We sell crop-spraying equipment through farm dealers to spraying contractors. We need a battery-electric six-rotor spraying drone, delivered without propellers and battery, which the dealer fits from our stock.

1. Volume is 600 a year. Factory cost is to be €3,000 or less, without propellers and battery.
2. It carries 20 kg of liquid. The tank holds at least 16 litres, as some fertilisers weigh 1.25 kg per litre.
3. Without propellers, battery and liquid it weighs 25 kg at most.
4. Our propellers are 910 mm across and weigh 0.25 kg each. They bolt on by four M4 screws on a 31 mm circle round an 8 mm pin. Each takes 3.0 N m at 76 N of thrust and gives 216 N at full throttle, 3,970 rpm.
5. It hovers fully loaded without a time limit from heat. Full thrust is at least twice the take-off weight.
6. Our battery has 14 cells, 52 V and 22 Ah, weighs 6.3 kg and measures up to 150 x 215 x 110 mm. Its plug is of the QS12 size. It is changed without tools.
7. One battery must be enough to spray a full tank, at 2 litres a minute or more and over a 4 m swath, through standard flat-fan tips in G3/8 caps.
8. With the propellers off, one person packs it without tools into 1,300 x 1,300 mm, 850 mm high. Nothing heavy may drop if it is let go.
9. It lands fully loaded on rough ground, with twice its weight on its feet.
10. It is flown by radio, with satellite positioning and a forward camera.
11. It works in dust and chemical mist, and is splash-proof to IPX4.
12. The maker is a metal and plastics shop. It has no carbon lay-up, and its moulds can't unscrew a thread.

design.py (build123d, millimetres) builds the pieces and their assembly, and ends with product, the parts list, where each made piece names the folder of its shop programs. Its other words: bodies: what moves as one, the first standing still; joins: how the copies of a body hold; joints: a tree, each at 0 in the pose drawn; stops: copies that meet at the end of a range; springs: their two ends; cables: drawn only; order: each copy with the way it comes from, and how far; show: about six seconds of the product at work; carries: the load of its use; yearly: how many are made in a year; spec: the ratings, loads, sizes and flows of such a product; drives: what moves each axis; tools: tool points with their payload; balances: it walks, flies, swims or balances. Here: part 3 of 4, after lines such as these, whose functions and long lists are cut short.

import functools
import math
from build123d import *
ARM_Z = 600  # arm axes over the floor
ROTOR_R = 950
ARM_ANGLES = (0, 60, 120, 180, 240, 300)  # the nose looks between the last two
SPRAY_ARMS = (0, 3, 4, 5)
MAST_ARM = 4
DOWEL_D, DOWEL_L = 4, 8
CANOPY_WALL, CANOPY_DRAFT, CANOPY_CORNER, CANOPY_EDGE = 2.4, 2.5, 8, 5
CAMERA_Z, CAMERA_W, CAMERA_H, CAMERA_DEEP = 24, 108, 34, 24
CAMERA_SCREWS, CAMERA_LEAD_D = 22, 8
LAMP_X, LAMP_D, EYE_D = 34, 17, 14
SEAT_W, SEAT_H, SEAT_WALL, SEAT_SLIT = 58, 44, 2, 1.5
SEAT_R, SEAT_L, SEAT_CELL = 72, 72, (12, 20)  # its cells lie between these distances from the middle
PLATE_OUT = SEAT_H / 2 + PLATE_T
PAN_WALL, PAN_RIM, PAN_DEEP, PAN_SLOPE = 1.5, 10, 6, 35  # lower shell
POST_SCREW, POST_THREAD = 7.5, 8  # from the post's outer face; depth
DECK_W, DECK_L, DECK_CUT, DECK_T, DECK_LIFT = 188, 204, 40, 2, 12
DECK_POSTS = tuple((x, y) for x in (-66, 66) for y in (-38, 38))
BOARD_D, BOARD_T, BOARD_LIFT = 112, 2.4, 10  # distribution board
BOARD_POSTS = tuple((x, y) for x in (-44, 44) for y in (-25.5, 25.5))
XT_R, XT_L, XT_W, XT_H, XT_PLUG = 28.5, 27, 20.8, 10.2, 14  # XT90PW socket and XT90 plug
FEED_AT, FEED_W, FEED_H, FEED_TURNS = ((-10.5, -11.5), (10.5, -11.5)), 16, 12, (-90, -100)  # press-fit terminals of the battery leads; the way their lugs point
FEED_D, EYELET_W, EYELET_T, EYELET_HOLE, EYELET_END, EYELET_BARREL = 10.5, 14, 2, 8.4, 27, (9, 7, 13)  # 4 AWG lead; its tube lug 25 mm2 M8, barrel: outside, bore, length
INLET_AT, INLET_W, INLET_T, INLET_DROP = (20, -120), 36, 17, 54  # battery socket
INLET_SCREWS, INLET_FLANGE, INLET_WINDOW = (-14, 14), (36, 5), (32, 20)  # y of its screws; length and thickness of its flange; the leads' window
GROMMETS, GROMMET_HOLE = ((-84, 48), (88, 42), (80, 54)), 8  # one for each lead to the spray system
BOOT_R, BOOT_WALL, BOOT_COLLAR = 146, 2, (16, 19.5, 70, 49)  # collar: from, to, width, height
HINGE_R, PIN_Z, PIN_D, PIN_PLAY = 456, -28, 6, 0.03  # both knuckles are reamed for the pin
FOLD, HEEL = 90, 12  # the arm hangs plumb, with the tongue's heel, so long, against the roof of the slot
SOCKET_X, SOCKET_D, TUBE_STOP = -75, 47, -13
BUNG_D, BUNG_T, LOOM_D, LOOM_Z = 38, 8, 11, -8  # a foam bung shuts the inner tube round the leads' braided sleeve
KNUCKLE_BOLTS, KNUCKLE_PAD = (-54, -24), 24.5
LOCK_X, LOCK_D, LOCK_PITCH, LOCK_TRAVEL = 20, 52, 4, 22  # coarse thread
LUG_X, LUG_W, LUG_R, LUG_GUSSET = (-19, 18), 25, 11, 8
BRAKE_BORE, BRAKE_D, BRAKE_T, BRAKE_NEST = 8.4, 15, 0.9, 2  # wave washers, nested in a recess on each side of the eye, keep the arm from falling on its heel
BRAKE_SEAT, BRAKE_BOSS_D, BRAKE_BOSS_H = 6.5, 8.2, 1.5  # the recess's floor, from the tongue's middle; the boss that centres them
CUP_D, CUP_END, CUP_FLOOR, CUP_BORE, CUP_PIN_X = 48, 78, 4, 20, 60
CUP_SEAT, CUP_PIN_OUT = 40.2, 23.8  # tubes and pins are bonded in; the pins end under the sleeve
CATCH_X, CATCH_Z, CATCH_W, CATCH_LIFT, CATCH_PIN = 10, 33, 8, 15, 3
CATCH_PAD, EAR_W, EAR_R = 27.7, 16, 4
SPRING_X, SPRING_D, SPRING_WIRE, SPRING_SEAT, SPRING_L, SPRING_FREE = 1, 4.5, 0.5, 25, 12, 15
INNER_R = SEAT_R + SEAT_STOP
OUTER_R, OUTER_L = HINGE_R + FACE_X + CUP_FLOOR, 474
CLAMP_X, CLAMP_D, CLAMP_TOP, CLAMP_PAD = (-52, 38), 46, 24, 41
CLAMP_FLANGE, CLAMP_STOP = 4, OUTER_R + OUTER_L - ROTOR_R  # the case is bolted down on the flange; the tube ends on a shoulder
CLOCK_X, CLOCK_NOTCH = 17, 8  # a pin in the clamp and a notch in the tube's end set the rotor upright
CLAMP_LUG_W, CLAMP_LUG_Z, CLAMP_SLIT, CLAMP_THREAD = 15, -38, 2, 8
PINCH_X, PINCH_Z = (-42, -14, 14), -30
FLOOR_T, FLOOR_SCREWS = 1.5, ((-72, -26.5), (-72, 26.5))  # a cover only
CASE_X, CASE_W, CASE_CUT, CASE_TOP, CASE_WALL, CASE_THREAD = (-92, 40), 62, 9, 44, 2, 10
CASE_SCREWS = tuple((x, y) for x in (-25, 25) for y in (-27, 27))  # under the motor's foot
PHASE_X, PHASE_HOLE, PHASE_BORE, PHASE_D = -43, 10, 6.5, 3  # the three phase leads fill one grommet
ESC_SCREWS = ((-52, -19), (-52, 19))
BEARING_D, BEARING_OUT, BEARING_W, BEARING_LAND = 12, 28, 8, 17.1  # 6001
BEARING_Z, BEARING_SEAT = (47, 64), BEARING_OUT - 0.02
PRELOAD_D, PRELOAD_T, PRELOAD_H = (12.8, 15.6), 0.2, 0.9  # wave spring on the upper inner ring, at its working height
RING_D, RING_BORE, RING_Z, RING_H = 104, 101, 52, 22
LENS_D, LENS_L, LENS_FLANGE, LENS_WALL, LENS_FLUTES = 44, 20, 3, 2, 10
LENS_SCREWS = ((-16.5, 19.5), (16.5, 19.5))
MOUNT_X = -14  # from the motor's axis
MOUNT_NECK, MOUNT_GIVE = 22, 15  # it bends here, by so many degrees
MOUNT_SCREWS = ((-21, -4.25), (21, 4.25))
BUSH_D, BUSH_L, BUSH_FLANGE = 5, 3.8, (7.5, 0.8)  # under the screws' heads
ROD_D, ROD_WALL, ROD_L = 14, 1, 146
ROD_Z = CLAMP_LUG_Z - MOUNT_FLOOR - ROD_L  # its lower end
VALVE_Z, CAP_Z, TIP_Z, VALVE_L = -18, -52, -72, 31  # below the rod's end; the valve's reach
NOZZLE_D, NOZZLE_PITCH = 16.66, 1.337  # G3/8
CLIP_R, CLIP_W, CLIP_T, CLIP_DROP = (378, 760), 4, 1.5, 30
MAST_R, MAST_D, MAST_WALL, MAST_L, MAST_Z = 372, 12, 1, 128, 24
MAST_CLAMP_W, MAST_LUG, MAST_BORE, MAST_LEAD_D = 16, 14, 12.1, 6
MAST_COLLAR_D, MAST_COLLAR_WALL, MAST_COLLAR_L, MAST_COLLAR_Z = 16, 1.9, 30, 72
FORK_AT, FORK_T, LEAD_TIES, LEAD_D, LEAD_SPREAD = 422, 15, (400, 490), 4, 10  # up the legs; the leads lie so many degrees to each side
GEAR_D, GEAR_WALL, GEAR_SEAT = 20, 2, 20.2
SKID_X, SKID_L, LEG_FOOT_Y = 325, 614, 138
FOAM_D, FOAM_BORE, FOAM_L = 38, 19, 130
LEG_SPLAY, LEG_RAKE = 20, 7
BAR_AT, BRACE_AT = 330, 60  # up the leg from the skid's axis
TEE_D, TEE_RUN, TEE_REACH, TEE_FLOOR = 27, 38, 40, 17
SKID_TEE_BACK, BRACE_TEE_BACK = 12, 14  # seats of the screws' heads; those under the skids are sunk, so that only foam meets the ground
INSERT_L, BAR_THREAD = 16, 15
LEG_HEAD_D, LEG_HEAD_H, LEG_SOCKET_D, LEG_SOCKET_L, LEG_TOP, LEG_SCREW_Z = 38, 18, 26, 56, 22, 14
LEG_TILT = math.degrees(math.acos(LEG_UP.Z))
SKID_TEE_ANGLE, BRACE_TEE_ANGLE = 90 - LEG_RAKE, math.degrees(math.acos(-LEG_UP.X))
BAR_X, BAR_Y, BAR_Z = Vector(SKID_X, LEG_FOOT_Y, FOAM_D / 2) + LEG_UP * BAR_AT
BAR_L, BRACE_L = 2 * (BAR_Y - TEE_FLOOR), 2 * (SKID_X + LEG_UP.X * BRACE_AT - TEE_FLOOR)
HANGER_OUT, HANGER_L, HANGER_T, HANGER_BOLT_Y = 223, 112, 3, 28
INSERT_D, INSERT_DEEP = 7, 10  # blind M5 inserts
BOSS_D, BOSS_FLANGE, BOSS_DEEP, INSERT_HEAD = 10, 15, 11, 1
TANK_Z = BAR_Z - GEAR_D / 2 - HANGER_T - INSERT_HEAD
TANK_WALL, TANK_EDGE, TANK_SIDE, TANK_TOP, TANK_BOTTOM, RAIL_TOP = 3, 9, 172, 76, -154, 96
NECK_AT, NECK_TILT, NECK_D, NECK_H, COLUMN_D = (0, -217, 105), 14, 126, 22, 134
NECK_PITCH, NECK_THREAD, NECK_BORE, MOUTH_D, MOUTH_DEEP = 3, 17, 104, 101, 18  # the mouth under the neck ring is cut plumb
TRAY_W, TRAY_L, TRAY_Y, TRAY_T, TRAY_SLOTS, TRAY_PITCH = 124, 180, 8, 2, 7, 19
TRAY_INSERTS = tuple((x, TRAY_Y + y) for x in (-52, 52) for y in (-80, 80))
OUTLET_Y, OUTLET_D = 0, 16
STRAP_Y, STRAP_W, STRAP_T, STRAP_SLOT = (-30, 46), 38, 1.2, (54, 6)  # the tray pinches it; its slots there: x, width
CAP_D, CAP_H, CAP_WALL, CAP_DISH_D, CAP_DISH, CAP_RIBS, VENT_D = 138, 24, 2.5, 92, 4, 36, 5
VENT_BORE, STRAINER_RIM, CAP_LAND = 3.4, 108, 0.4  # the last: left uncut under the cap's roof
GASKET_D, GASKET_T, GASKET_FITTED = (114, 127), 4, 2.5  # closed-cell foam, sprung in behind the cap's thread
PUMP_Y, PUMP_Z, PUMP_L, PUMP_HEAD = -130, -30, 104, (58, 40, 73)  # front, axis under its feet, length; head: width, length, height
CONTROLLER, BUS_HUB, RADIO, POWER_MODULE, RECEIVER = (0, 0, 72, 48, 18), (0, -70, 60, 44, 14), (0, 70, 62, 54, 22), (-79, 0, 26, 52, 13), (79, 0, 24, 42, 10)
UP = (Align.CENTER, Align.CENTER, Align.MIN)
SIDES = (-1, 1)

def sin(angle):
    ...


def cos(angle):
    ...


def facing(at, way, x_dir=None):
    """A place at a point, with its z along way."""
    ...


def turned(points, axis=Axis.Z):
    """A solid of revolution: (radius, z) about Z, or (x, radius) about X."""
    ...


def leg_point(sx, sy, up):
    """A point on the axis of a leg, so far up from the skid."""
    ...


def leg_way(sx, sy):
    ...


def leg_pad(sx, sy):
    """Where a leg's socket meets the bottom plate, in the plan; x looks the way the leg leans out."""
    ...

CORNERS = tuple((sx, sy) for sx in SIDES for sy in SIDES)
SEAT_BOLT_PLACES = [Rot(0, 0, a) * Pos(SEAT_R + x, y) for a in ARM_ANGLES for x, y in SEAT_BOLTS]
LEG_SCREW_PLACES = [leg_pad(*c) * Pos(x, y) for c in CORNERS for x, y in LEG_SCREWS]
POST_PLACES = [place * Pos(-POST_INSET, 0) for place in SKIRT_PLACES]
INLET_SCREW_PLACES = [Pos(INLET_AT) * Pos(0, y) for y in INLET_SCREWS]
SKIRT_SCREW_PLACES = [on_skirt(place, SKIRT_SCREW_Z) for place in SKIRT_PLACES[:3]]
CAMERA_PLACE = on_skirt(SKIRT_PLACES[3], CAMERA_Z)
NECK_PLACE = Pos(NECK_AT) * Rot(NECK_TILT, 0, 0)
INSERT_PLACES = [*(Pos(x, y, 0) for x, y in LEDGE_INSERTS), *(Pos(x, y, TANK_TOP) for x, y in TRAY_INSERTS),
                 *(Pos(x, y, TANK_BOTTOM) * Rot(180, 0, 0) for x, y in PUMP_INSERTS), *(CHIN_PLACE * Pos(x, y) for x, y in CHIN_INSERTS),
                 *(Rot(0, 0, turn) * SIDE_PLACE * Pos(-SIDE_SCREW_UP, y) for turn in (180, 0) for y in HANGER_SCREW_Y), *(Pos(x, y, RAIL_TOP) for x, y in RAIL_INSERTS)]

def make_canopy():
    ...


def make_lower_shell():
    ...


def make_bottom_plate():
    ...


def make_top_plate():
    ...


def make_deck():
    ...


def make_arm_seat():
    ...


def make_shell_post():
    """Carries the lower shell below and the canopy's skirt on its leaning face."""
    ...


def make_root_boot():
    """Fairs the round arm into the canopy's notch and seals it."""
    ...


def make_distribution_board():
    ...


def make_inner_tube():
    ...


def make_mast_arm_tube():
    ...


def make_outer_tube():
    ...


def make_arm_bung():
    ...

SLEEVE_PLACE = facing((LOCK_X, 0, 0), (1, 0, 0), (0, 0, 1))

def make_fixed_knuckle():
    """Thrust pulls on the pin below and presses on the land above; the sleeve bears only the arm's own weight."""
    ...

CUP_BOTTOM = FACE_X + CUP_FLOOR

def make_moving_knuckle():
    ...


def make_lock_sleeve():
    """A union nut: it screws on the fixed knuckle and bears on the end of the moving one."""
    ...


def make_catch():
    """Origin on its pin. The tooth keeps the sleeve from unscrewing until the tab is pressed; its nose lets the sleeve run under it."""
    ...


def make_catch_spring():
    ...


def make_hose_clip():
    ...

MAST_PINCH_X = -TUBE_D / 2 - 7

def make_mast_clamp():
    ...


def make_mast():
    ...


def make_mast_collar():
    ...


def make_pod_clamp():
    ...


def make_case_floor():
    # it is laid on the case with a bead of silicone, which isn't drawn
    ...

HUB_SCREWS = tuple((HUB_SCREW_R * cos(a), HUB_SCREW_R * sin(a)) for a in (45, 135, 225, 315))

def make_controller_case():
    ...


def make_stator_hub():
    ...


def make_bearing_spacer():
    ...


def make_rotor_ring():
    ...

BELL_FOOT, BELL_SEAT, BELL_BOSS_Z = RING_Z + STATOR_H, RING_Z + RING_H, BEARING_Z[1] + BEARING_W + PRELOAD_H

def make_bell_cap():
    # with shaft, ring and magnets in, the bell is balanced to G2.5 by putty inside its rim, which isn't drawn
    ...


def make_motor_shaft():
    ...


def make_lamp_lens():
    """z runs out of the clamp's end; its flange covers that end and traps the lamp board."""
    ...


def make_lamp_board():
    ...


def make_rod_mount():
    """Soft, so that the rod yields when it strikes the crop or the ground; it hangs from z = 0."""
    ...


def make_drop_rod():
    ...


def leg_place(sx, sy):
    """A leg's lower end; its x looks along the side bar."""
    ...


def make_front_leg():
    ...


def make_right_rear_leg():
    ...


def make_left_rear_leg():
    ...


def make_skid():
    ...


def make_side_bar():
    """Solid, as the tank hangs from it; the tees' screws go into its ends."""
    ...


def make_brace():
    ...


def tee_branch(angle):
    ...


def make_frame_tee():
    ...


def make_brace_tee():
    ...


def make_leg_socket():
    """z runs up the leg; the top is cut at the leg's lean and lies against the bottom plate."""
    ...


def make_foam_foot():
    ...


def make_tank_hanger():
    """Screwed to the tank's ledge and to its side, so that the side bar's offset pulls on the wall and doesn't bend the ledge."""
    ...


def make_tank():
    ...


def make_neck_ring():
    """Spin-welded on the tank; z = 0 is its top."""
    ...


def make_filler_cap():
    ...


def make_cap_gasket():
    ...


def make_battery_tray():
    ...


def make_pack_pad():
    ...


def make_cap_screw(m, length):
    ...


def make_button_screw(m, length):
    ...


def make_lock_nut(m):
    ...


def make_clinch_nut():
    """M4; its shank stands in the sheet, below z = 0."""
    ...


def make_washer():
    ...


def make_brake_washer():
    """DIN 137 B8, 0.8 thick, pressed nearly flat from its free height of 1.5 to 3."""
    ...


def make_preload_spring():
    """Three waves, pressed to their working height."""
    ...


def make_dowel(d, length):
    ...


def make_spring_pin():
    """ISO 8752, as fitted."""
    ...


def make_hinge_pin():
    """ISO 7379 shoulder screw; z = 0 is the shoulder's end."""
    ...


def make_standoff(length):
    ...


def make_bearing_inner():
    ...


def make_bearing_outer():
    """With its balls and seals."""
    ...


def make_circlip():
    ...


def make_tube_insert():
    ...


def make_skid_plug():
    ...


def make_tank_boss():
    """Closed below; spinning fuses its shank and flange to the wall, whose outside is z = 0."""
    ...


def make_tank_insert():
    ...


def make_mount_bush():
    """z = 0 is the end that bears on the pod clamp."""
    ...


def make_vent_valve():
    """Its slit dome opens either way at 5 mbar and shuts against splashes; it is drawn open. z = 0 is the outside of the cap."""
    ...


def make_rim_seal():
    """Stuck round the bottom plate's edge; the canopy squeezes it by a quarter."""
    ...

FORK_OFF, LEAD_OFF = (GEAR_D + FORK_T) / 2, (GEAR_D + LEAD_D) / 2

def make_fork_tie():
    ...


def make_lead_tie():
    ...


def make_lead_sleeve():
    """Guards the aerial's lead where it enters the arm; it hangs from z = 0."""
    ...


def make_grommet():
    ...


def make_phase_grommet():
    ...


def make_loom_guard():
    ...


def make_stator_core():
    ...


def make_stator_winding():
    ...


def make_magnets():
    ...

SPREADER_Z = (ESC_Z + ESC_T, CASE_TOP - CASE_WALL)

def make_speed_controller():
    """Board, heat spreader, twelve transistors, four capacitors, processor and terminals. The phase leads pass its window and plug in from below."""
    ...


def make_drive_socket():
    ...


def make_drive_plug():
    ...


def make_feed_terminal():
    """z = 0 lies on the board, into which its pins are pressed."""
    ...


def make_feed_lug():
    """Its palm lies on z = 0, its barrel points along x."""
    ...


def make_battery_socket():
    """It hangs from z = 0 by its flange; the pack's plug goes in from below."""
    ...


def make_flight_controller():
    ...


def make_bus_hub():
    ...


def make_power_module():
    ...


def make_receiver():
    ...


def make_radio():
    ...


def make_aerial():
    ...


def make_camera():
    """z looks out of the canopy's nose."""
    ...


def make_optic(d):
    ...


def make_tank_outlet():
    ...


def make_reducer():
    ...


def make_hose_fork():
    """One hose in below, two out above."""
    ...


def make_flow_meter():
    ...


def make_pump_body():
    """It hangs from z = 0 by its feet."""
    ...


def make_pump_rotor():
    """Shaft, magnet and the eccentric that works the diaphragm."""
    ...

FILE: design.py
def make_nozzle_body():
    """z = 0 is the rod's end; the anti-drip valve looks along x."""
    with BuildPart() as body:
        add(turned([(0, 12), (2.2, 12), (2.2, 0), (ROD_D / 2, 0), (ROD_D / 2, 14), (9, 14), (9, -2), (10.5, -3), (10.5, -6), (8.5, -7), (8.5, CAP_Z + 22), (12, CAP_Z + 21), (12, CAP_Z + 16), (10, CAP_Z + 15), (10, CAP_Z + 9), (11.5, CAP_Z + 7), (11.5, CAP_Z), (NOZZLE_D / 2, CAP_Z), (NOZZLE_D / 2, TIP_Z + 6.6), (0, TIP_Z + 6.6)]))
        with Locations(facing((0, 0, VALVE_Z), (1, 0, 0))):
            add(turned([(0, 0), (10, 0), (10, 11), (14, 11), (14, 20), (12, 22), (8, 22), (7, VALVE_L), (3, VALVE_L), (3, VALVE_L - 2), (0, VALVE_L - 2)]))
            with Locations((0, 0, 11)):
                with PolarLocations(14, 10):
                    Cylinder(1.5, 8, align=UP)
        with Locations((-10.5, 0, 8)):  # the pinch boss
            Cylinder(3, 10, rotation=(90, 0, 0))
        Cylinder(1.4, -2 * TIP_Z, mode=Mode.SUBTRACT)
    return body.part


def make_nozzle_cap():
    """The screw cap with its two wings, and the flat-fan tip in it."""
    with BuildPart() as cap:
        add(turned([(0, CAP_Z), (13, CAP_Z), (13, TIP_Z + 8), (10, TIP_Z + 2), (5, TIP_Z + 2), (5, TIP_Z), (0, TIP_Z)]))
        with BuildSketch(Plane.YZ):
            Polygon((-12, CAP_Z), (-26, CAP_Z + 2), (-28, TIP_Z + 9), (-21, TIP_Z + 3), (21, TIP_Z + 3), (28, TIP_Z + 9), (26, CAP_Z + 2), (12, CAP_Z), align=None)
        extrude(amount=6, both=True)
        add(turned([(0, CAP_Z + 5), (12, CAP_Z + 5), (12, CAP_Z), (NOZZLE_D / 2, CAP_Z), (NOZZLE_D / 2, TIP_Z + 6), (1.4, TIP_Z + 6), (1.4, TIP_Z + 3), (0.6, TIP_Z + 2), (0.6, TIP_Z), (0, TIP_Z)]), mode=Mode.SUBTRACT)
        with BuildSketch(Plane.YZ):  # the cut that spreads the fan
            Polygon((-1, TIP_Z), (0, TIP_Z + 1.8), (1, TIP_Z), align=None)
        extrude(amount=6, both=True, mode=Mode.SUBTRACT)
    return cap.part


def make_strainer():
    """Its rim lies on the neck ring."""
    r = NECK_BORE / 2 - 1
    with BuildPart() as basket:
        add(turned([(r - 1.6, GASKET_FITTED - 0.1), (STRAINER_RIM / 2, GASKET_FITTED - 0.1), (STRAINER_RIM / 2, 0), (r, 0), (r - 11, -70), (0, -70), (0, -68.8), (r - 12.1, -68.8)]))
        with Locations((0, 0, -70)):
            for ring, count in ((14, 6), (30, 12)):
                with PolarLocations(ring, count):
                    Cylinder(5, 4, mode=Mode.SUBTRACT)
    return basket.part


STRAP_BED, STRAP_RISE, STRAP_END = STRAP_SLOT[0] - 2.5, RAIL_TOP - TANK_TOP, 150


def make_strap():
    """Webbing: under the tray, up through its slots, and lying open over the tank's rails."""
    # it is 600 long, to go round the pack; its free tail isn't drawn
    half = [(STRAP_BED, 0), (STRAP_BED + 3, 4.5), (STRAP_BED + 25, STRAP_RISE - 3), (STRAP_BED + 33, STRAP_RISE), (STRAP_END, STRAP_RISE)]
    under = [*((-x, z) for x, z in reversed(half)), *half]
    over = [(x - math.copysign(STRAP_T * lean, x), z + STRAP_T) for (x, z), lean in zip(under, (0, 0.2, 0.4, 0.8, 0.5, 0.5, 0.8, 0.4, 0.2, 0))]
    with BuildPart() as strap:
        with BuildSketch(Plane.XZ):
            Polygon(*under, *reversed(over), align=None)
        extrude(amount=STRAP_W / 2, both=True)
    return strap.part


def make_buckle():
    with BuildPart() as buckle:
        with BuildSketch():
            RectangleRounded(36, STRAP_W + 8, 4)
            with GridLocations(14, 0, 2, 1):
                Rectangle(7, STRAP_W, mode=Mode.SUBTRACT)
        extrude(amount=8)
    return buckle.part


# ---- where things stand
BODY = Pos(0, 0, ARM_Z)
ARMS = [BODY * Rot(0, 0, a) for a in ARM_ANGLES]
HINGES = [arm * Pos(HINGE_R, 0) for arm in ARMS]
PODS = [arm * Pos(ROTOR_R, 0) for arm in ARMS]
NEAR = [1 if cos(a) < 0 else -1 for a in ARM_ANGLES]  # the side of each arm that faces the nose takes the screw heads
MOUNTS = [PODS[k] * Pos(MOUNT_X, 0, CLAMP_LUG_Z) for k in SPRAY_ARMS]
DROPS = [PODS[k] * Pos(MOUNT_X, 0, ROD_Z) for k in SPRAY_ARMS]
NOZZLES = [drop * Rot(0, 0, 180 if k == 0 else 0) for k, drop in zip(SPRAY_ARMS, DROPS)]
TANK = Pos(0, 0, TANK_Z)
PUMP = TANK * Pos(0, 0, TANK_BOTTOM - INSERT_HEAD)
OUTWARD = facing((0, 0, 0), (1, 0, 0), (0, 1, 0))  # z along the arm, y up
FLIP = Rot(180, 0, 0)
FLOOR_Z, DECK_Z = -SEAT_H / 2, PLATE_OUT + DECK_LIFT
BOARD_Z = FLOOR_Z + BOARD_LIFT
BOARD_TOP = BOARD_Z + BOARD_T
FEEDS = [BODY * Pos(x, y, BOARD_TOP + FEED_H) * Rot(0, 0, turn) for (x, y), turn in zip(FEED_AT, FEED_TURNS)]
CLIPS = [(k, r - (MAST_CLAMP_W + 2) * (k == MAST_ARM and r < HINGE_R)) for k in SPRAY_ARMS for r in CLIP_R]
REDUCER_AT, REDUCER_DIP = (900, 0, -126), 46
REDUCER = facing(REDUCER_AT, (cos(REDUCER_DIP), 0, -sin(REDUCER_DIP)))
METERS = [facing((-160, -127, 207), (-5, 0, 8), (8, 0, 5)), facing((227, -132, 216), (0, 0, 1), (1, 0, 0))]


def behind_leg(sx, sy, up):
    """On a leg's axis, with z up it and x away from the tank, fore or aft."""
    way, out = leg_way(sx, sy), Vector(0, sy, 0)
    return facing(leg_point(sx, sy, up), way, out - way * out.dot(way))


FORK_TIES = [behind_leg(s, -1, FORK_AT) for s in SIDES]
FORKS = [tie * Pos(FORK_OFF, 0) * Rot(0, 0, -90) for tie in FORK_TIES]


def tee_place(at, run, branch):
    return facing(at, run.cross(branch), run)


# the place of each tee: under the legs, at the side bars, at the brace
SKID_TEES = [tee_place(leg_point(sx, sy, 0), Vector(0, -sy, 0), leg_way(sx, sy)) for sx, sy in CORNERS]
BAR_TEES = [tee_place(leg_point(sx, sy, BAR_AT), leg_way(sx, sy), Vector(0, -sy, 0)) for sx, sy in CORNERS]
BRACE_TEES = [tee_place(leg_point(sx, 1, BRACE_AT), leg_way(sx, 1), Vector(-sx, 0, 0)) for sx in SIDES]
TEE_BACKS = [SKID_TEE_BACK] * len(SKID_TEES + BAR_TEES) + [BRACE_TEE_BACK] * len(BRACE_TEES)
BRANCHES = [*(t * tee_branch(SKID_TEE_ANGLE) for t in SKID_TEES + BAR_TEES), *(t * tee_branch(BRACE_TEE_ANGLE) for t in BRACE_TEES)]
LEG_SOCKETS = [Pos(0, 0, ARM_Z - PLATE_OUT) * leg_pad(*c) * Rot(0, -LEG_TILT, 0) for c in CORNERS]
SKIDS = [facing((sx * SKID_X, -SKID_L / 2, FOAM_D / 2), (0, 1, 0), (-sx * sin(LEG_SPLAY), 0, cos(LEG_SPLAY))) for sx in SIDES]
SKID_ENDS = [facing((sx * SKID_X, sy * SKID_L / 2, FOAM_D / 2), (0, sy, 0)) for sx, sy in CORNERS]
HANGER_BOLTS = [Pos(sx * BAR_X, sy * HANGER_BOLT_Y, BAR_Z) for sx, sy in CORNERS]
DECK_MODULES = [BODY * Pos(m[0], m[1], DECK_Z + DECK_T) for m in (CONTROLLER, BUS_HUB, RADIO, POWER_MODULE, RECEIVER)]

if __name__ == "__main__":
    seat, boot, inner_tube, outer_tube, post = make_arm_seat(), make_root_boot(), make_inner_tube(), make_outer_tube(), make_shell_post()
    fixed_knuckle, moving_knuckle, sleeve, catch, spring = make_fixed_knuckle(), make_moving_knuckle(), make_lock_sleeve(), make_catch(), make_catch_spring()
    clamp, floor, case, hub, spacer = make_pod_clamp(), make_case_floor(), make_controller_case(), make_stator_hub(), make_bearing_spacer()
    ring, bell, shaft, lens, lamp_board = make_rotor_ring(), make_bell_cap(), make_motor_shaft(), make_lamp_lens(), make_lamp_board()
    core, winding, magnets, esc = make_stator_core(), make_stator_winding(), make_magnets(), make_speed_controller()
    inner_ring, outer_ring, circlip, hinge_pin, washer = make_bearing_inner(), make_bearing_outer(), make_circlip(), make_hinge_pin(), make_washer()

    mount, rod, clip, reducer, meter, fork = make_rod_mount(), make_drop_rod(), make_hose_clip(), make_reducer(), make_flow_meter(), make_hose_fork()
    nozzle, nozzle_cap = make_nozzle_body(), make_nozzle_cap()
    front_leg, skid, side_bar, frame_tee, brace_tee, leg_socket = make_front_leg(), make_skid(), make_side_bar(), make_frame_tee(), make_brace_tee(), make_leg_socket()
    foam, hanger, tube_insert, skid_plug, tank_insert, strap = make_foam_foot(), make_tank_hanger(), make_tube_insert(), make_skid_plug(), make_tank_insert(), make_strap()
    drive_socket, drive_plug, lead_grommet, lamp, buckle = make_drive_socket(), make_drive_plug(), make_grommet(), make_optic(LAMP_D), make_buckle()
    board_standoff, deck_standoff, dowel, catch_pin = make_standoff(BOARD_LIFT), make_standoff(DECK_LIFT), make_dowel(DOWEL_D, DOWEL_L), make_spring_pin()
    bung, guard, brake, preload, phase_grommet = make_arm_bung(), make_loom_guard(), make_brake_washer(), make_preload_spring(), make_phase_grommet()
    terminal, feed_lug, tank_boss, pad = make_feed_terminal(), make_feed_lug(), make_tank_boss(), make_pack_pad()
    m3x6, m3x8, m3x10 = (make_button_screw(3, length) for length in (6, 8, 10))
    m4x10, m4x14, m8x10 = make_button_screw(4, 10), make_button_screw(4, 14), make_button_screw(8, 10)
    m5x8, m5x10, m5x12, m5x30, m5x40 = (make_button_screw(5, length) for length in (8, 10, 12, 30, 40))
    bush, fork_tie, lead_tie = make_mount_bush(), make_fork_tie(), make_lead_tie()
    cap3x10, cap4x14, cap4x50, cap4x55, cap5x20 = (make_cap_screw(*size) for size in ((3, 10), (4, 14), (4, 50), (4, 55), (5, 20)))
    nut4, nut5, clinch_nut = make_lock_nut(4), make_lock_nut(5), make_clinch_nut()

    assembly = Compound(children=[
        BODY * Pos(0, 0, -PLATE_OUT) * make_bottom_plate(),  # Bottom plate-1
        BODY * Pos(0, 0, SEAT_H / 2) * make_top_plate(),  # Top plate-1
        BODY * make_canopy(),  # Canopy-1
        BODY * Pos(0, 0, -PLATE_OUT) * make_lower_shell(),  # Lower shell-1
        *[BODY * Pos(0, 0, FLOOR_Z) * p * post for p in POST_PLACES],  # Shell post
        *[BODY * Pos(0, 0, -PLATE_OUT - PAN_WALL) * p * Pos(-POST_SCREW, 0) * FLIP * m3x10 for p in POST_PLACES],  # Lower shell screw
        *[BODY * p * m3x10 for p in SKIRT_SCREW_PLACES],  # Canopy screw
        BODY * Pos(0, 0, FLOOR_Z) * make_rim_seal(),  # Rim seal-1
        *[BODY * Pos(x, y, FLOOR_Z) * lead_grommet for x, y in GROMMETS],  # Grommet
        BODY * CAMERA_PLACE * make_camera(),  # Camera-1
        *[BODY * CAMERA_PLACE * Pos(s * LAMP_X, -1, CAMERA_DEEP - 3) * lamp for s in SIDES],  # Camera lamp
        BODY * CAMERA_PLACE * Pos(0, 0, CAMERA_DEEP - 3) * make_optic(EYE_D),  # Camera lens-1
        *[BODY * CAMERA_PLACE * Pos(s * CAMERA_SCREWS, 0, -CANOPY_WALL) * FLIP * m3x8 for s in SIDES],  # Camera screw
        BODY * Pos(0, 0, BOARD_Z) * make_distribution_board(),  # Distribution board-1
        *[BODY * Pos(x, y, FLOOR_Z) * board_standoff for x, y in BOARD_POSTS],  # Board standoff
        *[BODY * Pos(x, y, z) * turn * m3x6 for z, turn in ((-PLATE_OUT, FLIP), (BOARD_TOP, Pos())) for x, y in BOARD_POSTS],  # Board screw
        *[arm * Pos(XT_R, 0, BOARD_TOP) * drive_socket for arm in ARMS],  # Drive socket
        *[arm * Pos(XT_R, 0, BOARD_TOP) * drive_plug for arm in ARMS],  # Drive plug
        *[BODY * Pos(x, y, BOARD_TOP) * terminal for x, y in FEED_AT],  # Feed terminal
        *[f * feed_lug for f in FEEDS],  # Feed lug
        *[f * Pos(0, 0, EYELET_T) * m8x10 for f in FEEDS],  # Feed screw
        BODY * Pos(*INLET_AT, -PLATE_OUT) * make_battery_socket(),  # Battery socket-1
        *[BODY * Pos(0, 0, FLOOR_Z) * p * m3x6 for p in INLET_SCREW_PLACES],  # Socket screw
        BODY * Pos(0, 0, DECK_Z) * make_deck(),  # Deck-1
        *[BODY * Pos(x, y, PLATE_OUT) * deck_standoff for x, y in DECK_POSTS],  # Deck standoff
        *[BODY * Pos(x, y, z) * turn * m3x6 for z, turn in ((SEAT_H / 2, FLIP), (DECK_Z + DECK_T, Pos())) for x, y in DECK_POSTS],  # Deck screw
        DECK_MODULES[0] * make_flight_controller(),  # Flight controller-1
        DECK_MODULES[1] * make_bus_hub(),  # Bus hub-1
        DECK_MODULES[2] * make_radio(),  # Radio-1
        DECK_MODULES[3] * make_power_module(),  # Power module-1
        DECK_MODULES[4] * make_receiver(),  # Receiver-1
        *[arm * Pos(SEAT_R, 0) * seat for arm in ARMS],  # Arm seat
        *[BODY * p * Pos(0, 0, PLATE_OUT) * cap4x50 for p in SEAT_BOLT_PLACES],  # Seat bolt
        *[BODY * p * Pos(0, 0, -PLATE_OUT) * FLIP * clinch_nut for p in SEAT_BOLT_PLACES],  # Seat nut
        *[arm * Pos(BOOT_R, 0) * OUTWARD * boot for arm in ARMS],  # Root boot
        *[arm * Pos(INNER_R, 0) * inner_tube for k, arm in enumerate(ARMS) if k != MAST_ARM],  # Inner tube
        ARMS[MAST_ARM] * Pos(INNER_R, 0) * make_mast_arm_tube(),  # Mast arm tube-1
        *[h * Pos(TUBE_STOP - BUNG_T, 0) * OUTWARD * bung for h in HINGES],  # Arm bung
        ARMS[MAST_ARM] * Pos(MAST_R, 0) * OUTWARD * make_mast_clamp(),  # Mast clamp-1
        ARMS[MAST_ARM] * Pos(MAST_R, 0) * OUTWARD * facing((MAST_PINCH_X, MAST_LUG / 2, 0), (0, 1, 0)) * make_cap_screw(3, 14),  # Mast screw-1
        ARMS[MAST_ARM] * Pos(MAST_R, 0, MAST_Z) * make_lead_sleeve(),  # Lead grommet-1
        ARMS[MAST_ARM] * Pos(MAST_R, 0, MAST_Z) * make_mast(),  # Mast-1
        ARMS[MAST_ARM] * Pos(MAST_R, 0, MAST_COLLAR_Z) * make_mast_collar(),  # Mast collar-1
        ARMS[MAST_ARM] * Pos(MAST_R, 0, MAST_Z + MAST_L) * make_aerial(),  # Aerial-1
        *[h * fixed_knuckle for h in HINGES],  # Fixed knuckle
        *[h * facing((x, s * KNUCKLE_PAD, 0), (0, s, 0)) * cap4x55 for h, s in zip(HINGES, NEAR) for x in KNUCKLE_BOLTS],  # Knuckle bolt
        *[h * facing((x, -s * KNUCKLE_PAD, 0), (0, -s, 0)) * nut4 for h, s in zip(HINGES, NEAR) for x in KNUCKLE_BOLTS],  # Knuckle nut
        *[h * facing((0, -s * LUG_W / 2, PIN_Z), (0, s, 0)) * hinge_pin for h, s in zip(HINGES, NEAR)],  # Hinge pin
        *[h * facing((0, -s * LUG_W / 2, PIN_Z), (0, -s, 0)) * washer for h, s in zip(HINGES, NEAR)],  # Hinge washer
        *[h * facing((0, -s * (LUG_W / 2 + 1), PIN_Z), (0, -s, 0)) * nut5 for h, s in zip(HINGES, NEAR)],  # Hinge nut
        *[h * Pos(CATCH_X, 0, CATCH_Z) * catch for h in HINGES],  # Catch
        *[h * facing((CATCH_X, -EAR_W / 2, CATCH_Z), (0, 1, 0)) * catch_pin for h in HINGES],  # Catch pin
        *[h * Pos(SPRING_X, 0, SPRING_SEAT) * spring for h in HINGES],  # Catch spring
        *[h * SLEEVE_PLACE * sleeve for h in HINGES],  # Lock sleeve
        *[h * moving_knuckle for h in HINGES],  # Moving knuckle
        *[h * facing((CUP_PIN_X, s * CUP_PIN_OUT, 0), (0, -s, 0)) * dowel for h in HINGES for s in SIDES],  # Knuckle pin
        *[h * facing((0, s * (BRAKE_SEAT + i * BRAKE_T), PIN_Z), (0, s, 0)) * brake for h in HINGES for i in range(BRAKE_NEST) for s in SIDES],  # Brake washer
        *[h * Pos(CUP_BOTTOM, 0) * OUTWARD * guard for h in HINGES],  # Loom guard
        *[arm * Pos(OUTER_R, 0) * outer_tube for arm in ARMS],  # Outer tube
        *[p * clamp for p in PODS],  # Pod clamp
        *[p * Pos(CLOCK_X, 0, CLAMP_TOP - DOWEL_L) * dowel for p in PODS],  # Clocking pin
        *[p * facing((x, CLAMP_LUG_W / 2, PINCH_Z), (0, 1, 0)) * cap4x14 for p in PODS for x in PINCH_X],  # Pinch screw
        *[p * Pos(0, 0, CLAMP_TOP) * floor for p in PODS],  # Case floor
        *[p * Pos(x, y, CLAMP_TOP) * FLIP * cap3x10 for p in PODS for x, y in FLOOR_SCREWS],  # Floor screw
        *[p * case for p in PODS],  # Controller case
        *[p * Pos(x, y, CLAMP_TOP - CLAMP_FLANGE) * FLIP * m4x14 for p in PODS for x, y in CASE_SCREWS],  # Case screw
        *[p * Pos(PHASE_X, 0, CASE_TOP) * phase_grommet for p in PODS],  # Phase grommet
        *[p * esc for p in PODS],  # Speed controller
        *[p * Pos(x, y, CASE_TOP) * m3x6 for p in PODS for x, y in ESC_SCREWS],  # Controller screw
        *[p * hub for p in PODS],  # Stator hub
        *[p * Pos(x, y, CASE_TOP - CASE_WALL) * FLIP * m4x10 for p in PODS for x, y in HUB_SCREWS],  # Hub screw
        *[p * Pos(0, 0, RING_Z) * core for p in PODS],  # Stator core
        *[p * Pos(0, 0, RING_Z) * winding for p in PODS],  # Stator winding
        *[p * Pos(0, 0, z) * outer_ring for p in PODS for z in BEARING_Z],  # Bearing outer ring
        *[p * Pos(0, 0, z) * inner_ring for p in PODS for z in BEARING_Z],  # Bearing inner ring
        *[p * Pos(0, 0, BEARING_Z[0] + BEARING_W) * spacer for p in PODS],  # Bearing spacer
        *[p * Pos(0, 0, BELL_BOSS_Z - PRELOAD_H) * preload for p in PODS],  # Preload spring
        *[p * shaft for p in PODS],  # Motor shaft
        *[p * Pos(0, 0, BEARING_Z[0] - 1) * circlip for p in PODS],  # Shaft circlip
        *[p * bell for p in PODS],  # Bell cap
        *[p * Pos(0, 0, RING_Z) * ring for p in PODS],  # Rotor ring
        *[p * Pos(0, 0, RING_Z) * magnets for p in PODS],  # Magnets
        *[p * Pos(CLAMP_X[1], 0) * OUTWARD * lamp_board for p in PODS],  # Lamp board
        *[p * Pos(CLAMP_X[1], 0) * OUTWARD * lens for p in PODS],  # Lamp lens
        *[p * Pos(CLAMP_X[1], 0) * OUTWARD * Pos(x, y, LENS_FLANGE) * cap3x10 for p in PODS for x, y in LENS_SCREWS],  # Lens screw
        *[m * mount for m in MOUNTS],  # Rod mount
        *[m * Pos(x, y) * bush for m in MOUNTS for x, y in MOUNT_SCREWS],  # Mount bush
        *[m * Pos(x, y, -BUSH_L - BUSH_FLANGE[1]) * FLIP * m3x10 for m in MOUNTS for x, y in MOUNT_SCREWS],  # Mount screw
        *[d * rod for d in DROPS],  # Drop rod
        *[n * nozzle for n in NOZZLES],  # Nozzle body
        *[n * nozzle_cap for n in NOZZLES],  # Nozzle cap
        *[ARMS[k] * Pos(r, 0) * OUTWARD * clip for k, r in CLIPS],  # Hose clip
        *[ARMS[k] * REDUCER * reducer for k in SPRAY_ARMS],  # Hose reducer
        *[f * fork for f in FORKS],  # Hose fork
        *[t * fork_tie for t in FORK_TIES],  # Fork tie
        *[behind_leg(s, 1, up) * lead_tie for s in SIDES for up in LEAD_TIES],  # Lead tie
        *[m * meter for m in METERS],  # Flow meter
        *[s * leg_socket for s in LEG_SOCKETS],  # Leg socket
        *[BODY * Pos(0, 0, FLOOR_Z) * p * m4x10 for p in LEG_SCREW_PLACES],  # Leg socket screw
        *[s * Pos(0, 0, -LEG_SCREW_Z) * cap5x20 for s in LEG_SOCKETS],  # Leg screw
        *[leg_place(sx, -1) * front_leg for sx in SIDES],  # Front leg
        leg_place(-1, 1) * make_left_rear_leg(),  # Left rear leg-1
        leg_place(1, 1) * make_right_rear_leg(),  # Right rear leg-1
        *[s * skid for s in SKIDS],  # Skid
        *[facing((sx * BAR_X, -BAR_L / 2, BAR_Z), (0, 1, 0), (0, 0, 1)) * side_bar for sx in SIDES],  # Side bar
        facing(leg_point(-1, 1, BRACE_AT) + Vector(TEE_FLOOR, 0, 0), (1, 0, 0)) * make_brace(),  # Brace-1
        *[t * frame_tee for t in SKID_TEES + BAR_TEES],  # Frame tee
        *[t * brace_tee for t in BRACE_TEES],  # Brace tee
        *[b * Pos(0, 0, -back) * FLIP * m5x40 for b, back in zip(BRANCHES, TEE_BACKS)],  # Tee screw
        *[b * Pos(0, 0, TEE_FLOOR) * tube_insert for b in BRANCHES[:4] + BRANCHES[8:]],  # Tube insert
        *[s * Pos(0, 0, -LEG_TOP - INSERT_L) * tube_insert for s in LEG_SOCKETS],  # Tube insert
        *[e * Pos(0, 0, -FOAM_L) * foam for e in SKID_ENDS],  # Foam foot
        *[e * skid_plug for e in SKID_ENDS],  # Skid plug
        *[TANK * Pos(0, 0, INSERT_HEAD) * Rot(0, 0, turn) * hanger for turn in (180, 0)],  # Tank hanger
        *[b * Pos(0, 0, GEAR_D / 2) * m5x30 for b in HANGER_BOLTS],  # Hanger bolt
        *[b * Pos(0, 0, -GEAR_D / 2 - HANGER_T) * FLIP * nut5 for b in HANGER_BOLTS],  # Hanger nut
        TANK * make_tank(),  # Tank-1
        *[TANK * p * tank_boss for p in INSERT_PLACES],  # Tank boss
        *[TANK * p * tank_insert for p in INSERT_PLACES],  # Tank insert
        *[TANK * p * Pos(0, 0, INSERT_HEAD + HANGER_T) * m5x12 for p in INSERT_PLACES[:4] + INSERT_PLACES[16:20]],  # Tank screw
        *[TANK * p * Pos(0, 0, INSERT_HEAD) * m5x8 for p in INSERT_PLACES[20:]],  # Rail screw
        TANK * Pos(0, TRAY_Y, TANK_TOP + INSERT_HEAD) * make_battery_tray(),  # Battery tray-1
        *[TANK * p * Pos(0, 0, INSERT_HEAD + TRAY_T) * m5x10 for p in INSERT_PLACES[4:8]],  # Tray screw
        *[TANK * Pos(0, y, TANK_TOP + INSERT_HEAD + TRAY_T) * pad for _, y in TRAY_INSERTS[:2]],  # Pack pad
        *[TANK * Pos(0, y, TANK_TOP) * strap for y in STRAP_Y],  # Battery strap
        *[TANK * Pos(s * (STRAP_END - 8), y, RAIL_TOP + STRAP_T) * buckle for s, y in zip(SIDES, STRAP_Y)],  # Strap buckle
        TANK * NECK_PLACE * make_neck_ring(),  # Neck ring-1
        TANK * NECK_PLACE * make_strainer(),  # Strainer-1
        TANK * NECK_PLACE * Pos(0, 0, GASKET_FITTED - GASKET_T) * make_cap_gasket(),  # Cap gasket-1
        TANK * NECK_PLACE * make_filler_cap(),  # Filler cap-1
        TANK * NECK_PLACE * Pos(0, 0, GASKET_FITTED + CAP_WALL - CAP_DISH) * make_vent_valve(),  # Vent valve-1
        TANK * Pos(0, OUTLET_Y, TANK_BOTTOM) * FLIP * make_tank_outlet(),  # Tank outlet-1
        PUMP * make_pump_body(),  # Pump body-1
        PUMP * facing((0, PUMP_Y, PUMP_Z), (0, 1, 0)) * make_pump_rotor(),  # Pump rotor-1
        *[TANK * p * Pos(0, 0, INSERT_HEAD + 3) * m5x12 for p in INSERT_PLACES[8:12]],  # Pump screw
    ])


# ---- the product
def numbers(v):
    return [round(c, 4) for c in v]


def spot(place, *xyz):
    return numbers((place * Pos(*xyz)).position)


def way(place, *xyz):
    return numbers(((place * Pos(*xyz)).position - place.position).normalized())


def each(name, k=0, count=1):
    """The copies of a piece that belong to set k, when every set has count of them."""
    return [f"{name}-{k * count + i + 1}" for i in range(count)]


def one(name, k=0):
    return f"{name}-{k + 1}"


def inner_tube_of(k):
    return "Mast arm tube-1" if k == MAST_ARM else one("Inner tube", k - (k > MAST_ARM))


def made(name, material, finish, **more):
    return {name: {"folder": name.lower().replace(" ", "_"), "material": material, "finish": finish, **more}}


def unit(name, bought, material, finish, grams, **more):
    return {name: {"bought": bought, "material": material, "finish": finish, "grams": grams, **more}}


def standard(bought, *names, finish="stainless steel"):
    return {name: {"bought": bought, "finish": finish} for name in names}


def thread(male, d, pitch, start, end):
    return {"male": male, "d": d, "pitch": pitch, "from": list(start), "to": list(end)}


ALU, NYLON, LAMINATE = "aluminium 6061-T6", "PA6-GF30", "phenolic laminate"
BLACK, ORANGE, CARBON = "#1b1c1f plastic", "#fa3c1c plastic", "#222326 plastic"
BLACK_METAL, SILVER = "#17181b anodised", "#dcdde0 anodised"
STATOR = "wound stator 9620, 36 slots, 100 rpm/V, 52 V 1700 W"
NOZZLE = "spray nozzle with rod clamp, anti-drip valve, G3/8 screw cap and 110-015 flat-fan tip"
CAMERA = "FPV camera module with two lamps, 12 V 6 W"
PUMP_UNIT = "brushless motor with driver and diaphragm pump head, 52 V 60 W, 5 l/min, two outlets, pressure switch and relief valve"
STRAP = "battery strap 38 x 600 with ladder buckle"
TANK_BOSS = "spin-weld boss, HDPE, closed end, with M5 stainless insert"
TIE = "cable tie 3.6 x 200, nylon, 180 N"

PIECES = {
    **made("Bottom plate", ALU, BLACK_METAL), **made("Top plate", ALU, BLACK_METAL), **made("Deck", ALU, BLACK_METAL), **made("Battery tray", LAMINATE, CARBON), **made("Pack pad", "rubber EPDM", "black rubber"),
    **made("Canopy", "ABS", ORANGE), **made("Lower shell", "ABS", ORANGE), **made("Shell post", ALU, "aluminium"),
    **made("Distribution board", "FR4", "green plastic"), **made("Lamp board", "FR4", "white plastic"),
    **made("Arm seat", ALU, "aluminium"), **made("Root boot", "rubber EPDM", "#202125 plastic"),
    **made("Inner tube", ALU, BLACK_METAL), **made("Mast arm tube", ALU, BLACK_METAL), **made("Outer tube", ALU, BLACK_METAL), **made("Arm bung", "foam", "black rubber"),
    **made("Mast clamp", ALU, BLACK_METAL), **made("Mast", ALU, BLACK_METAL), **made("Mast collar", ALU, BLACK_METAL), **made("Hose clip", "rubber EPDM", "black rubber"),
    **made("Fixed knuckle", "aluminium A380", "#17181b paint"), **made("Lock sleeve", NYLON, BLACK),
    **made("Moving knuckle", "aluminium A380", "#17181b paint"), **made("Catch", NYLON, BLACK), **made("Catch spring", "stainless steel 304", "stainless steel"),
    **made("Pod clamp", ALU, SILVER), **made("Case floor", "aluminium 5052-H32", "aluminium"), **made("Controller case", "aluminium A380", "#dcdde0 paint"),
    **made("Stator hub", ALU, SILVER), **made("Bearing spacer", ALU, "aluminium"), **made("Bell cap", ALU, SILVER),
    **made("Rotor ring", "mild steel S235", "#17181b paint"), **made("Motor shaft", "stainless steel 303", "stainless steel"), **made("Lamp lens", "PC", "#f0f0ee plastic"),
    **made("Rod mount", "TPU", BLACK), **made("Drop rod", ALU, BLACK_METAL),
    **made("Leg socket", ALU, BLACK_METAL), **made("Front leg", ALU, BLACK_METAL), **made("Left rear leg", ALU, BLACK_METAL), **made("Right rear leg", ALU, BLACK_METAL),
    **made("Skid", ALU, BLACK_METAL), **made("Side bar", ALU, BLACK_METAL), **made("Brace", ALU, BLACK_METAL),
    **made("Frame tee", NYLON, BLACK), **made("Brace tee", NYLON, BLACK), **made("Foam foot", "foam", "#66696b rubber"), **made("Tank hanger", "aluminium 5052-H32", SILVER),
    **made("Tank", "HDPE", "#e2e4e8 plastic"), **made("Neck ring", "HDPE", "#e2e4e8 plastic", threads=[thread(True, NECK_D, NECK_PITCH, (0, 0, 0), (0, 0, -NECK_THREAD))]),
    **made("Filler cap", "PP", "#e8f52e plastic", threads=[thread(False, NECK_D, NECK_PITCH, (0, 0, GASKET_FITTED + CAP_WALL - CAP_H), (0, 0, 0))]),
    **made("Cap gasket", "foam", "black rubber"),
    **unit("Stator core", STATOR, "electrical steel", "dark grey paint", 355), **unit("Stator winding", STATOR, "copper", "copper", 200),
    **unit("Magnets", "rotor magnet set for a 9620 motor, 40 poles, N45SH", "neodymium", "nickel", 80),
    **unit("Speed controller", "potted FOC speed controller 14S, 40 A lasting, 150 A for 3 s", "FR4", "#14502c plastic", 70,
           threads=[thread(False, 3, 0.5, (x, y, SPREADER_Z[1]), (x, y, SPREADER_Z[0])) for x, y in ESC_SCREWS]),
    **standard("BEARING 6001", "Bearing inner ring", "Bearing outer ring"),
    **unit("Preload spring", "wave spring washer 15.6 x 12.8 x 0.2, 20 N", "spring steel", "bright steel", 0.1, flexible=True),
    **unit("Shaft circlip", "shaft circlip DIN 471 12 x 1, groove 11.5 x 1.1", "spring steel", "blackened spring steel", 0.5, flexible=True),
    **unit("Hinge pin", "shoulder screw 6 x 25, M5, ISO 7379, stainless", "stainless steel", "stainless steel", 9.3, threads=[thread(True, 5, 0.8, (0, 0, -2.4), (0, 0, -9.5))]),
    **unit("Board standoff", "hexagon standoff M3 x 10, female-female, 5.5 across flats, brass", "brass", "brass", 1.8, threads=[thread(False, 3, 0.5, (0, 0, 0), (0, 0, BOARD_LIFT))]),
    **unit("Deck standoff", "hexagon standoff M3 x 12, female-female, 5.5 across flats, brass", "brass", "brass", 2.1, threads=[thread(False, 3, 0.5, (0, 0, 0), (0, 0, DECK_LIFT))]),
    **unit("Tube insert", "bonded threaded tube insert M5 for tube 20 x 2", "aluminium", "aluminium", 7.6, threads=[thread(False, 5, 0.8, (0, 0, 0), (0, 0, INSERT_L))]),
    **unit("Tank boss", TANK_BOSS, "HDPE", "#e2e4e8 plastic", 0.6),
    **unit("Tank insert", TANK_BOSS, "stainless steel", "stainless steel", 1.6, threads=[thread(False, 5, 0.8, (0, 0, INSERT_HEAD), (0, 0, INSERT_HEAD - INSERT_DEEP))]),
    **unit("Skid plug", "flanged rubber end plug for tube dia. 20 x 2", "rubber", "black rubber", 4),
    **unit("Mount bush", "flanged compression limiter for M3, 5 x 3.8, brass", "brass", "brass", 0.6), **unit("Vent valve", "two-way cross-slit vent valve for a 5 mm hole, 5 mbar, FKM", "rubber FKM", "black rubber", 0.2),
    **unit("Fork tie", TIE, "nylon", BLACK, 0.7, flexible=True), **unit("Lead tie", TIE, "nylon", BLACK, 0.5, flexible=True),
    **unit("Lead grommet", "rubber sleeve grommet for a 6 mm hole and a 3 mm lead", "rubber", "black rubber", 0.2),
    **unit("Grommet", "rubber grommet for an 8 mm hole, 4 mm bore, 2 mm panel", "rubber", "black rubber", 0.4, flexible=True),
    **unit("Phase grommet", "rubber grommet for a 10 mm hole, 6.5 mm bore, 2 mm panel", "rubber", "black rubber", 0.5, flexible=True),
    **unit("Loom guard", "rubber grommet for a 20 mm hole, 16 mm bore, 5 mm panel", "rubber", "black rubber", 1.8, flexible=True),
    **unit("Rim seal", "self-adhesive closed-cell EPDM foam strip 3 x 3", "foam", "black rubber", 1.5),
    **unit("Drive socket", "XT90PW board socket, 90 A", "nylon", "#f2b61c plastic", 9), **unit("Drive plug", "XT90 cable plug, 90 A", "nylon", "#f2b61c plastic", 7),
    **unit("Feed terminal", "press-fit power terminal 16 x 16, 36 pins, M8 bush, 350 A", "brass", "tin", 24, threads=[thread(False, 8, 1.25, (0, 0, FEED_H), (0, 0, 2))]),
    **unit("Feed lug", "tube cable lug 25 mm2, M8, tinned copper", "copper", "tin", 8),
    **unit("Battery socket", "anti-spark battery socket QS12 in its holder with two brass inserts, 300 A", "nylon", BLACK, 60, threads=[thread(False, 3, 0.5, (0, y, 0), (0, y, -INLET_FLANGE[1])) for y in INLET_SCREWS]),
    **unit("Flight controller", "agricultural flight controller with damped IMU and barometer, 5 V 5 W", "aluminium", "#34363b paint", 87),
    **unit("Bus hub", "CAN bus hub with 5 V outlets, 12 V 2 W", "ABS", BLACK, 40), **unit("Radio", "data and video radio with fan, camera input and two stub aerials, 12 V 8 W", "aluminium", BLACK_METAL, 90),
    **unit("Power module", "fused power module, 14S in, 12 V and 5 V out, 30 W", "aluminium", BLACK_METAL, 35), **unit("Receiver", "RC receiver 2.4 GHz with stub aerial, 5 V 1 W", "ABS", BLACK, 15),
    **unit("Aerial", "GNSS aerial with compass, 5 V 1 W", "ABS", "white plastic", 45),
    **unit("Camera", CAMERA, "ABS", BLACK, 70, threads=[thread(False, 3, 0.5, (s * CAMERA_SCREWS, 0, 0), (s * CAMERA_SCREWS, 0, 9)) for s in SIDES]),
    **unit("Camera lamp", CAMERA, "PC", "#f4eedc plastic", 2), **unit("Camera lens", CAMERA, "glass", "#0c0d12 plastic", 2),
    **unit("Pump body", PUMP_UNIT, "PA6", BLACK, 270), **unit("Pump rotor", PUMP_UNIT, "stainless steel", "stainless steel", 110),
    **unit("Nozzle body", NOZZLE, "acetal", BLACK, 32, threads=[thread(True, NOZZLE_D, NOZZLE_PITCH, (0, 0, CAP_Z), (0, 0, TIP_Z + 6.6))]),
    **unit("Nozzle cap", NOZZLE, "acetal", "#12b584 plastic", 8, threads=[thread(False, NOZZLE_D, NOZZLE_PITCH, (0, 0, CAP_Z), (0, 0, TIP_Z + 6))]),
    **unit("Hose reducer", "push-in reducer 8 to 6 mm", "acetal", BLACK, 6), **unit("Hose fork", "push-in Y connector 8 mm", "acetal", BLACK, 12),
    **unit("Flow meter", "turbine flow meter 0.3 to 6 l/min, 5 V, 8 mm push-in", "acetal", BLACK, 25),
    **unit("Tank outlet", "spin-weld tank outlet with 12 mm push-in port", "HDPE", BLACK, 10), **unit("Strainer", "filler basket strainer 100 mm, 30 mesh", "PP", "white plastic", 25),
    **unit("Battery strap", STRAP, "fabric", "black fabric", 14), **unit("Strap buckle", STRAP, "acetal", BLACK, 8),
    # screws that have no lock nut go in with threadlocker, which isn't listed as a join
    **standard("ISO7380 M3x6", "Board screw", "Deck screw", "Controller screw", "Socket screw"), **standard("ISO7380 M3x8", "Camera screw"), **standard("ISO7380 M3x10", "Lower shell screw", "Canopy screw", "Mount screw"),
    **standard("ISO7380 M4x10", "Hub screw", "Leg socket screw"), **standard("ISO7380 M4x14", "Case screw"), **standard("ISO7380 M8x10", "Feed screw"), **standard("ISO7380 M5x8", "Rail screw", finish="blackened steel"),
    **standard("ISO4762 M4x50", "Seat bolt"), **standard("CLINCH M4", "Seat nut"), **standard("ISO4762 M4x55", "Knuckle bolt"), **standard("ISO10511 M4", "Knuckle nut"),
    **standard("ISO7380 M5x10", "Tray screw"), **standard("ISO7380 M5x12", "Tank screw", "Pump screw"), **standard("ISO7380 M5x30", "Hanger bolt"), **standard("ISO7380 M5x40", "Tee screw"),

    **standard("ISO7040 M5", "Hinge nut", "Hanger nut"), **standard("ISO7089 M5", "Hinge washer"), **unit("Brake washer", "wave spring washer DIN137 B 8.4 x 15 x 0.8, for M8, stainless", "stainless steel", "stainless steel", 0.8),
    **standard("ISO4762 M3x10", "Floor screw", "Lens screw"), **standard("ISO4762 M3x14", "Mast screw"), **standard("ISO4762 M5x20", "Leg screw"), **standard("ISO4762 M4x14", "Pinch screw", finish="blackened steel"),
    **standard("ISO2338 4x8", "Knuckle pin", "Clocking pin"), **unit("Catch pin", "slotted spring pin ISO 8752 3 x 16, heavy duty, 6.32 kN", "spring steel", "oiled spring steel", 0.5, flexible=True),
}

SIX = range(len(ARMS))
UNSCREW = 360 * LOCK_TRAVEL / LOCK_PITCH
LEGS = ("Front leg-1", "Left rear leg-1", "Front leg-2", "Right rear leg-1")  # in the order of CORNERS
INSERT_TUBES = (*LEGS, "Brace-1", "Brace-1", *LEGS)  # the tube round each insert
BODIES, JOINTS, JOINS, STOPS, SPRINGS, DRIVES = {"frame": ["Bottom plate-1"]}, [], [], [], [], []
for k, hinge, pod in zip(SIX, HINGES, PODS):
    n = k + 1
    BODIES[f"arm {n}"] = [c for name, count in (("Moving knuckle", 1), ("Knuckle pin", 2), ("Brake washer", 2 * BRAKE_NEST), ("Loom guard", 1), ("Outer tube", 1), ("Pod clamp", 1), ("Clocking pin", 1), ("Pinch screw", 3),
                                                ("Case floor", 1), ("Floor screw", 2), ("Controller case", 1), ("Case screw", 4), ("Phase grommet", 1),
                                                ("Speed controller", 1), ("Controller screw", 2), ("Stator hub", 1), ("Hub screw", 4), ("Stator core", 1), ("Stator winding", 1), ("Bearing outer ring", 2), ("Bearing spacer", 1),
                                                ("Lamp board", 1), ("Lamp lens", 1), ("Lens screw", 2)) for c in each(name, k, count)]
    BODIES[f"rotor {n}"] = [*(one(name, k) for name in ("Bell cap", "Motor shaft", "Shaft circlip", "Preload spring", "Rotor ring", "Magnets")), *each("Bearing inner ring", k, 2)]
    BODIES[f"sleeve {n}"], BODIES[f"catch {n}"] = each("Lock sleeve", k), each("Catch", k)
    JOINTS += [
        {"name": f"fold {n}", "type": "hinge", "on": "frame", "moves": f"arm {n}", "at": spot(hinge, 0, 0, PIN_Z), "axis": way(hinge, 0, 1, 0), "range": [0, FOLD],
         "after": {f"catch {n}": CATCH_LIFT, f"lock {n}": UNSCREW}, "holds_by": [one("Lock sleeve", k), one("Moving knuckle", k)]},
        {"name": f"lock {n}", "type": "screw", "on": f"arm {n}", "moves": f"sleeve {n}", "at": spot(hinge, LOCK_X, 0, 0), "axis": way(hinge, 1, 0, 0), "pitch": LOCK_PITCH, "range": [0, UNSCREW],
         "after": {f"catch {n}": CATCH_LIFT}, "comes_out": True, "holds_by": [one("Catch", k), one("Lock sleeve", k)]},
        {"name": f"catch {n}", "type": "hinge", "on": "frame", "moves": f"catch {n}", "at": spot(hinge, CATCH_X, 0, CATCH_Z), "axis": way(hinge, 0, -1, 0), "range": [0, CATCH_LIFT]},
        {"name": f"rotor {n}", "type": "hinge", "on": f"arm {n}", "moves": f"rotor {n}", "at": spot(pod, 0, 0, BEARING_Z[1]), "axis": [0, 0, 1]}]
    STOPS += [{"joint": f"fold {n}", "at": at, "between": [one("Moving knuckle", k), one("Fixed knuckle", k)]} for at in (0, FOLD)]
    STOPS += [{"joint": f"catch {n}", "at": at, "between": [one("Catch", k), one("Fixed knuckle", k)]} for at in (0, CATCH_LIFT)]
    SPRINGS += [{"copy": one("Catch spring", k), "from": ["frame", spot(hinge, SPRING_X, 0, SPRING_SEAT)], "to": [f"catch {n}", spot(hinge, SPRING_X, 0, SPRING_SEAT + SPRING_L)]}]
    DRIVES += [{"joint": f"rotor {n}", "by": [one("Stator core", k), one("Magnets", k)], "rated": 3.8, "peak": 11.3, "speed": 3970 * 6}]  # 40 A at 0.095 N m/A; 3970 rpm
    JOINS += [[one(a, k), one(b, k), how] for a, b, how in (
        ("Moving knuckle", "Outer tube", "glue"), ("Loom guard", "Moving knuckle", "snap"), ("Catch pin", "Fixed knuckle", "press"), ("Pod clamp", "Outer tube", "clamp"), ("Clocking pin", "Pod clamp", "press"),
        ("Stator core", "Stator hub", "glue"), ("Motor shaft", "Bell cap", "press"), ("Rotor ring", "Bell cap", "glue"), ("Magnets", "Rotor ring", "glue"),
        ("Shaft circlip", "Motor shaft", "snap"), ("Phase grommet", "Controller case", "snap"))]
    JOINS += [[c, one("Moving knuckle", k), "glue"] for c in each("Knuckle pin", k, 2)] + [[one("Fixed knuckle", k), inner_tube_of(k), "glue"], [one("Arm bung", k), inner_tube_of(k), "press"]]
    JOINS += [[one("Drive plug", k), one("Drive socket", k), "press"]]  # held by its sprung contacts, and pulled by hand
    JOINS += [[one("Arm seat", k), inner_tube_of(k), "clamp"], [one("Root boot", k), inner_tube_of(k), "press"], [one("Drive socket", k), "Distribution board-1", "solder"]]
    JOINS += [[c, one("Stator hub", k), "press"] for c in each("Bearing outer ring", k, 2)]
for i, k in enumerate(SPRAY_ARMS):
    inner_clip, outer_clip = each("Hose clip", i, 2)
    BODIES[f"arm {k + 1}"] += [one("Rod mount", i), *each("Mount bush", i, 2), *each("Mount screw", i, 2), outer_clip]
    BODIES[f"drop {k + 1}"] = [one(name, i) for name in ("Drop rod", "Nozzle body", "Nozzle cap", "Hose reducer")]
    JOINTS += [{"name": f"drop {k + 1}", "type": "hinge", "on": f"arm {k + 1}", "moves": f"drop {k + 1}", "at": spot(MOUNTS[i], 0, 0, -MOUNT_NECK), "axis": way(PODS[k], 0, 1, 0),
                "range": [0, MOUNT_GIVE], "flexes": one("Rod mount", i)}]  # it gives every way, not about one axis
    JOINS += [[one("Drop rod", i), one("Rod mount", i), "glue"], [one("Nozzle body", i), one("Drop rod", i), "clamp"], [inner_clip, inner_tube_of(k), "press"], [outer_clip, one("Outer tube", k), "press"]]
BODIES["cap"], BODIES["pump rotor"] = ["Filler cap-1", "Vent valve-1", "Cap gasket-1"], ["Pump rotor-1"]
JOINTS += [{"name": "filler", "type": "screw", "on": "frame", "moves": "cap", "at": spot(TANK * NECK_PLACE, 0, 0, 0), "axis": way(NECK_PLACE, 0, 0, 1), "pitch": NECK_PITCH,
            "range": [0, 360 * (CAP_H - GASKET_FITTED - CAP_WALL) / NECK_PITCH], "comes_out": True, "holds_by": ["Cap gasket-1", "Neck ring-1"]}]
JOINTS += [{"name": "pump", "type": "hinge", "on": "frame", "moves": "pump rotor", "at": spot(PUMP, 0, PUMP_Y + PUMP_L / 2, PUMP_Z), "axis": [0, 1, 0]}]
DRIVES += [{"joint": "pump", "by": ["Pump body-1", "Pump rotor-1"], "rated": 0.13, "peak": 0.3, "speed": 3500 * 6}]
JOINS += [[one("Tube insert", i), name, "glue"] for i, name in enumerate(INSERT_TUBES)]
JOINS += [[c, "Bottom plate-1", "glue"] for c in each("Shell post", 0, 4)]  # they stay when the shells come off
JOINS += [[c, LEGS[2 * i], "tie"] for i, c in enumerate(each("Fork tie", 0, 2))] + [[c, LEGS[2 * i + 1], "tie"] for i in range(2) for c in each("Lead tie", i, 2)]
JOINS += [[one("Fork tie", i), one("Hose fork", i), "tie"] for i in range(2)]
# the collets of the flow meters and reducers grip their hoses, and they hang by these; a hose takes no join
JOINS += [[one(name, i), one("Skid", i // 2), "press"] for i in range(4) for name in ("Foam foot", "Skid plug")]
JOINS += [[c, "Bottom plate-1", "press"] for c in each("Seat nut", 0, len(SEAT_BOLT_PLACES))] + [[c, "Distribution board-1", "press"] for c in each("Feed terminal", 0, 2)]
JOINS += [[c, "Battery tray-1", "glue"] for c in each("Pack pad", 0, 2)] + [["Rim seal-1", "Bottom plate-1", "glue"], ["Cap gasket-1", "Filler cap-1", "press"]]
JOINS += [[f"{name}-1", "Deck-1", "glue"] for name in ("Flight controller", "Bus hub", "Radio", "Power module", "Receiver")]  # on double-sided foam tape
JOINS += [[one("Strap buckle", i), one("Battery strap", i), "sew"] for i in range(2)]
JOINS += [[c, "Tank-1", "weld"] for c in ("Tank outlet-1", "Neck ring-1", *each("Tank boss", 0, len(INSERT_PLACES)))]  # spin-welded
JOINS += [["Mast clamp-1", "Mast arm tube-1", "clamp"], ["Mast-1", "Mast clamp-1", "glue"], ["Mast collar-1", "Mast-1", "glue"], ["Aerial-1", "Mast-1", "glue"], ["Lead grommet-1", "Mast clamp-1", "press"]]
JOINS += [[c, "Bottom plate-1", "snap"] for c in each("Grommet", 0, len(GROMMETS))] + [["Vent valve-1", "Filler cap-1", "snap"]]


def run(body, place, *points):
    """Points of a cable, each (x, y, z) or (x, y, z, direction), in a place's own frame."""
    return [[body, spot(place, *p[:3]), way(place, *(p[3] if len(p) > 3 else (1, 0, 0)))] for p in points]


def cable(d, finish, *runs):
    return {"d": d, "finish": finish, "through": [p for points in runs for p in points]}


WORLD = Pos()
X, Y, Z, NX, NY, NZ = (1, 0, 0), (0, 1, 0), (0, 0, 1), (-1, 0, 0), (0, -1, 0), (0, 0, -1)
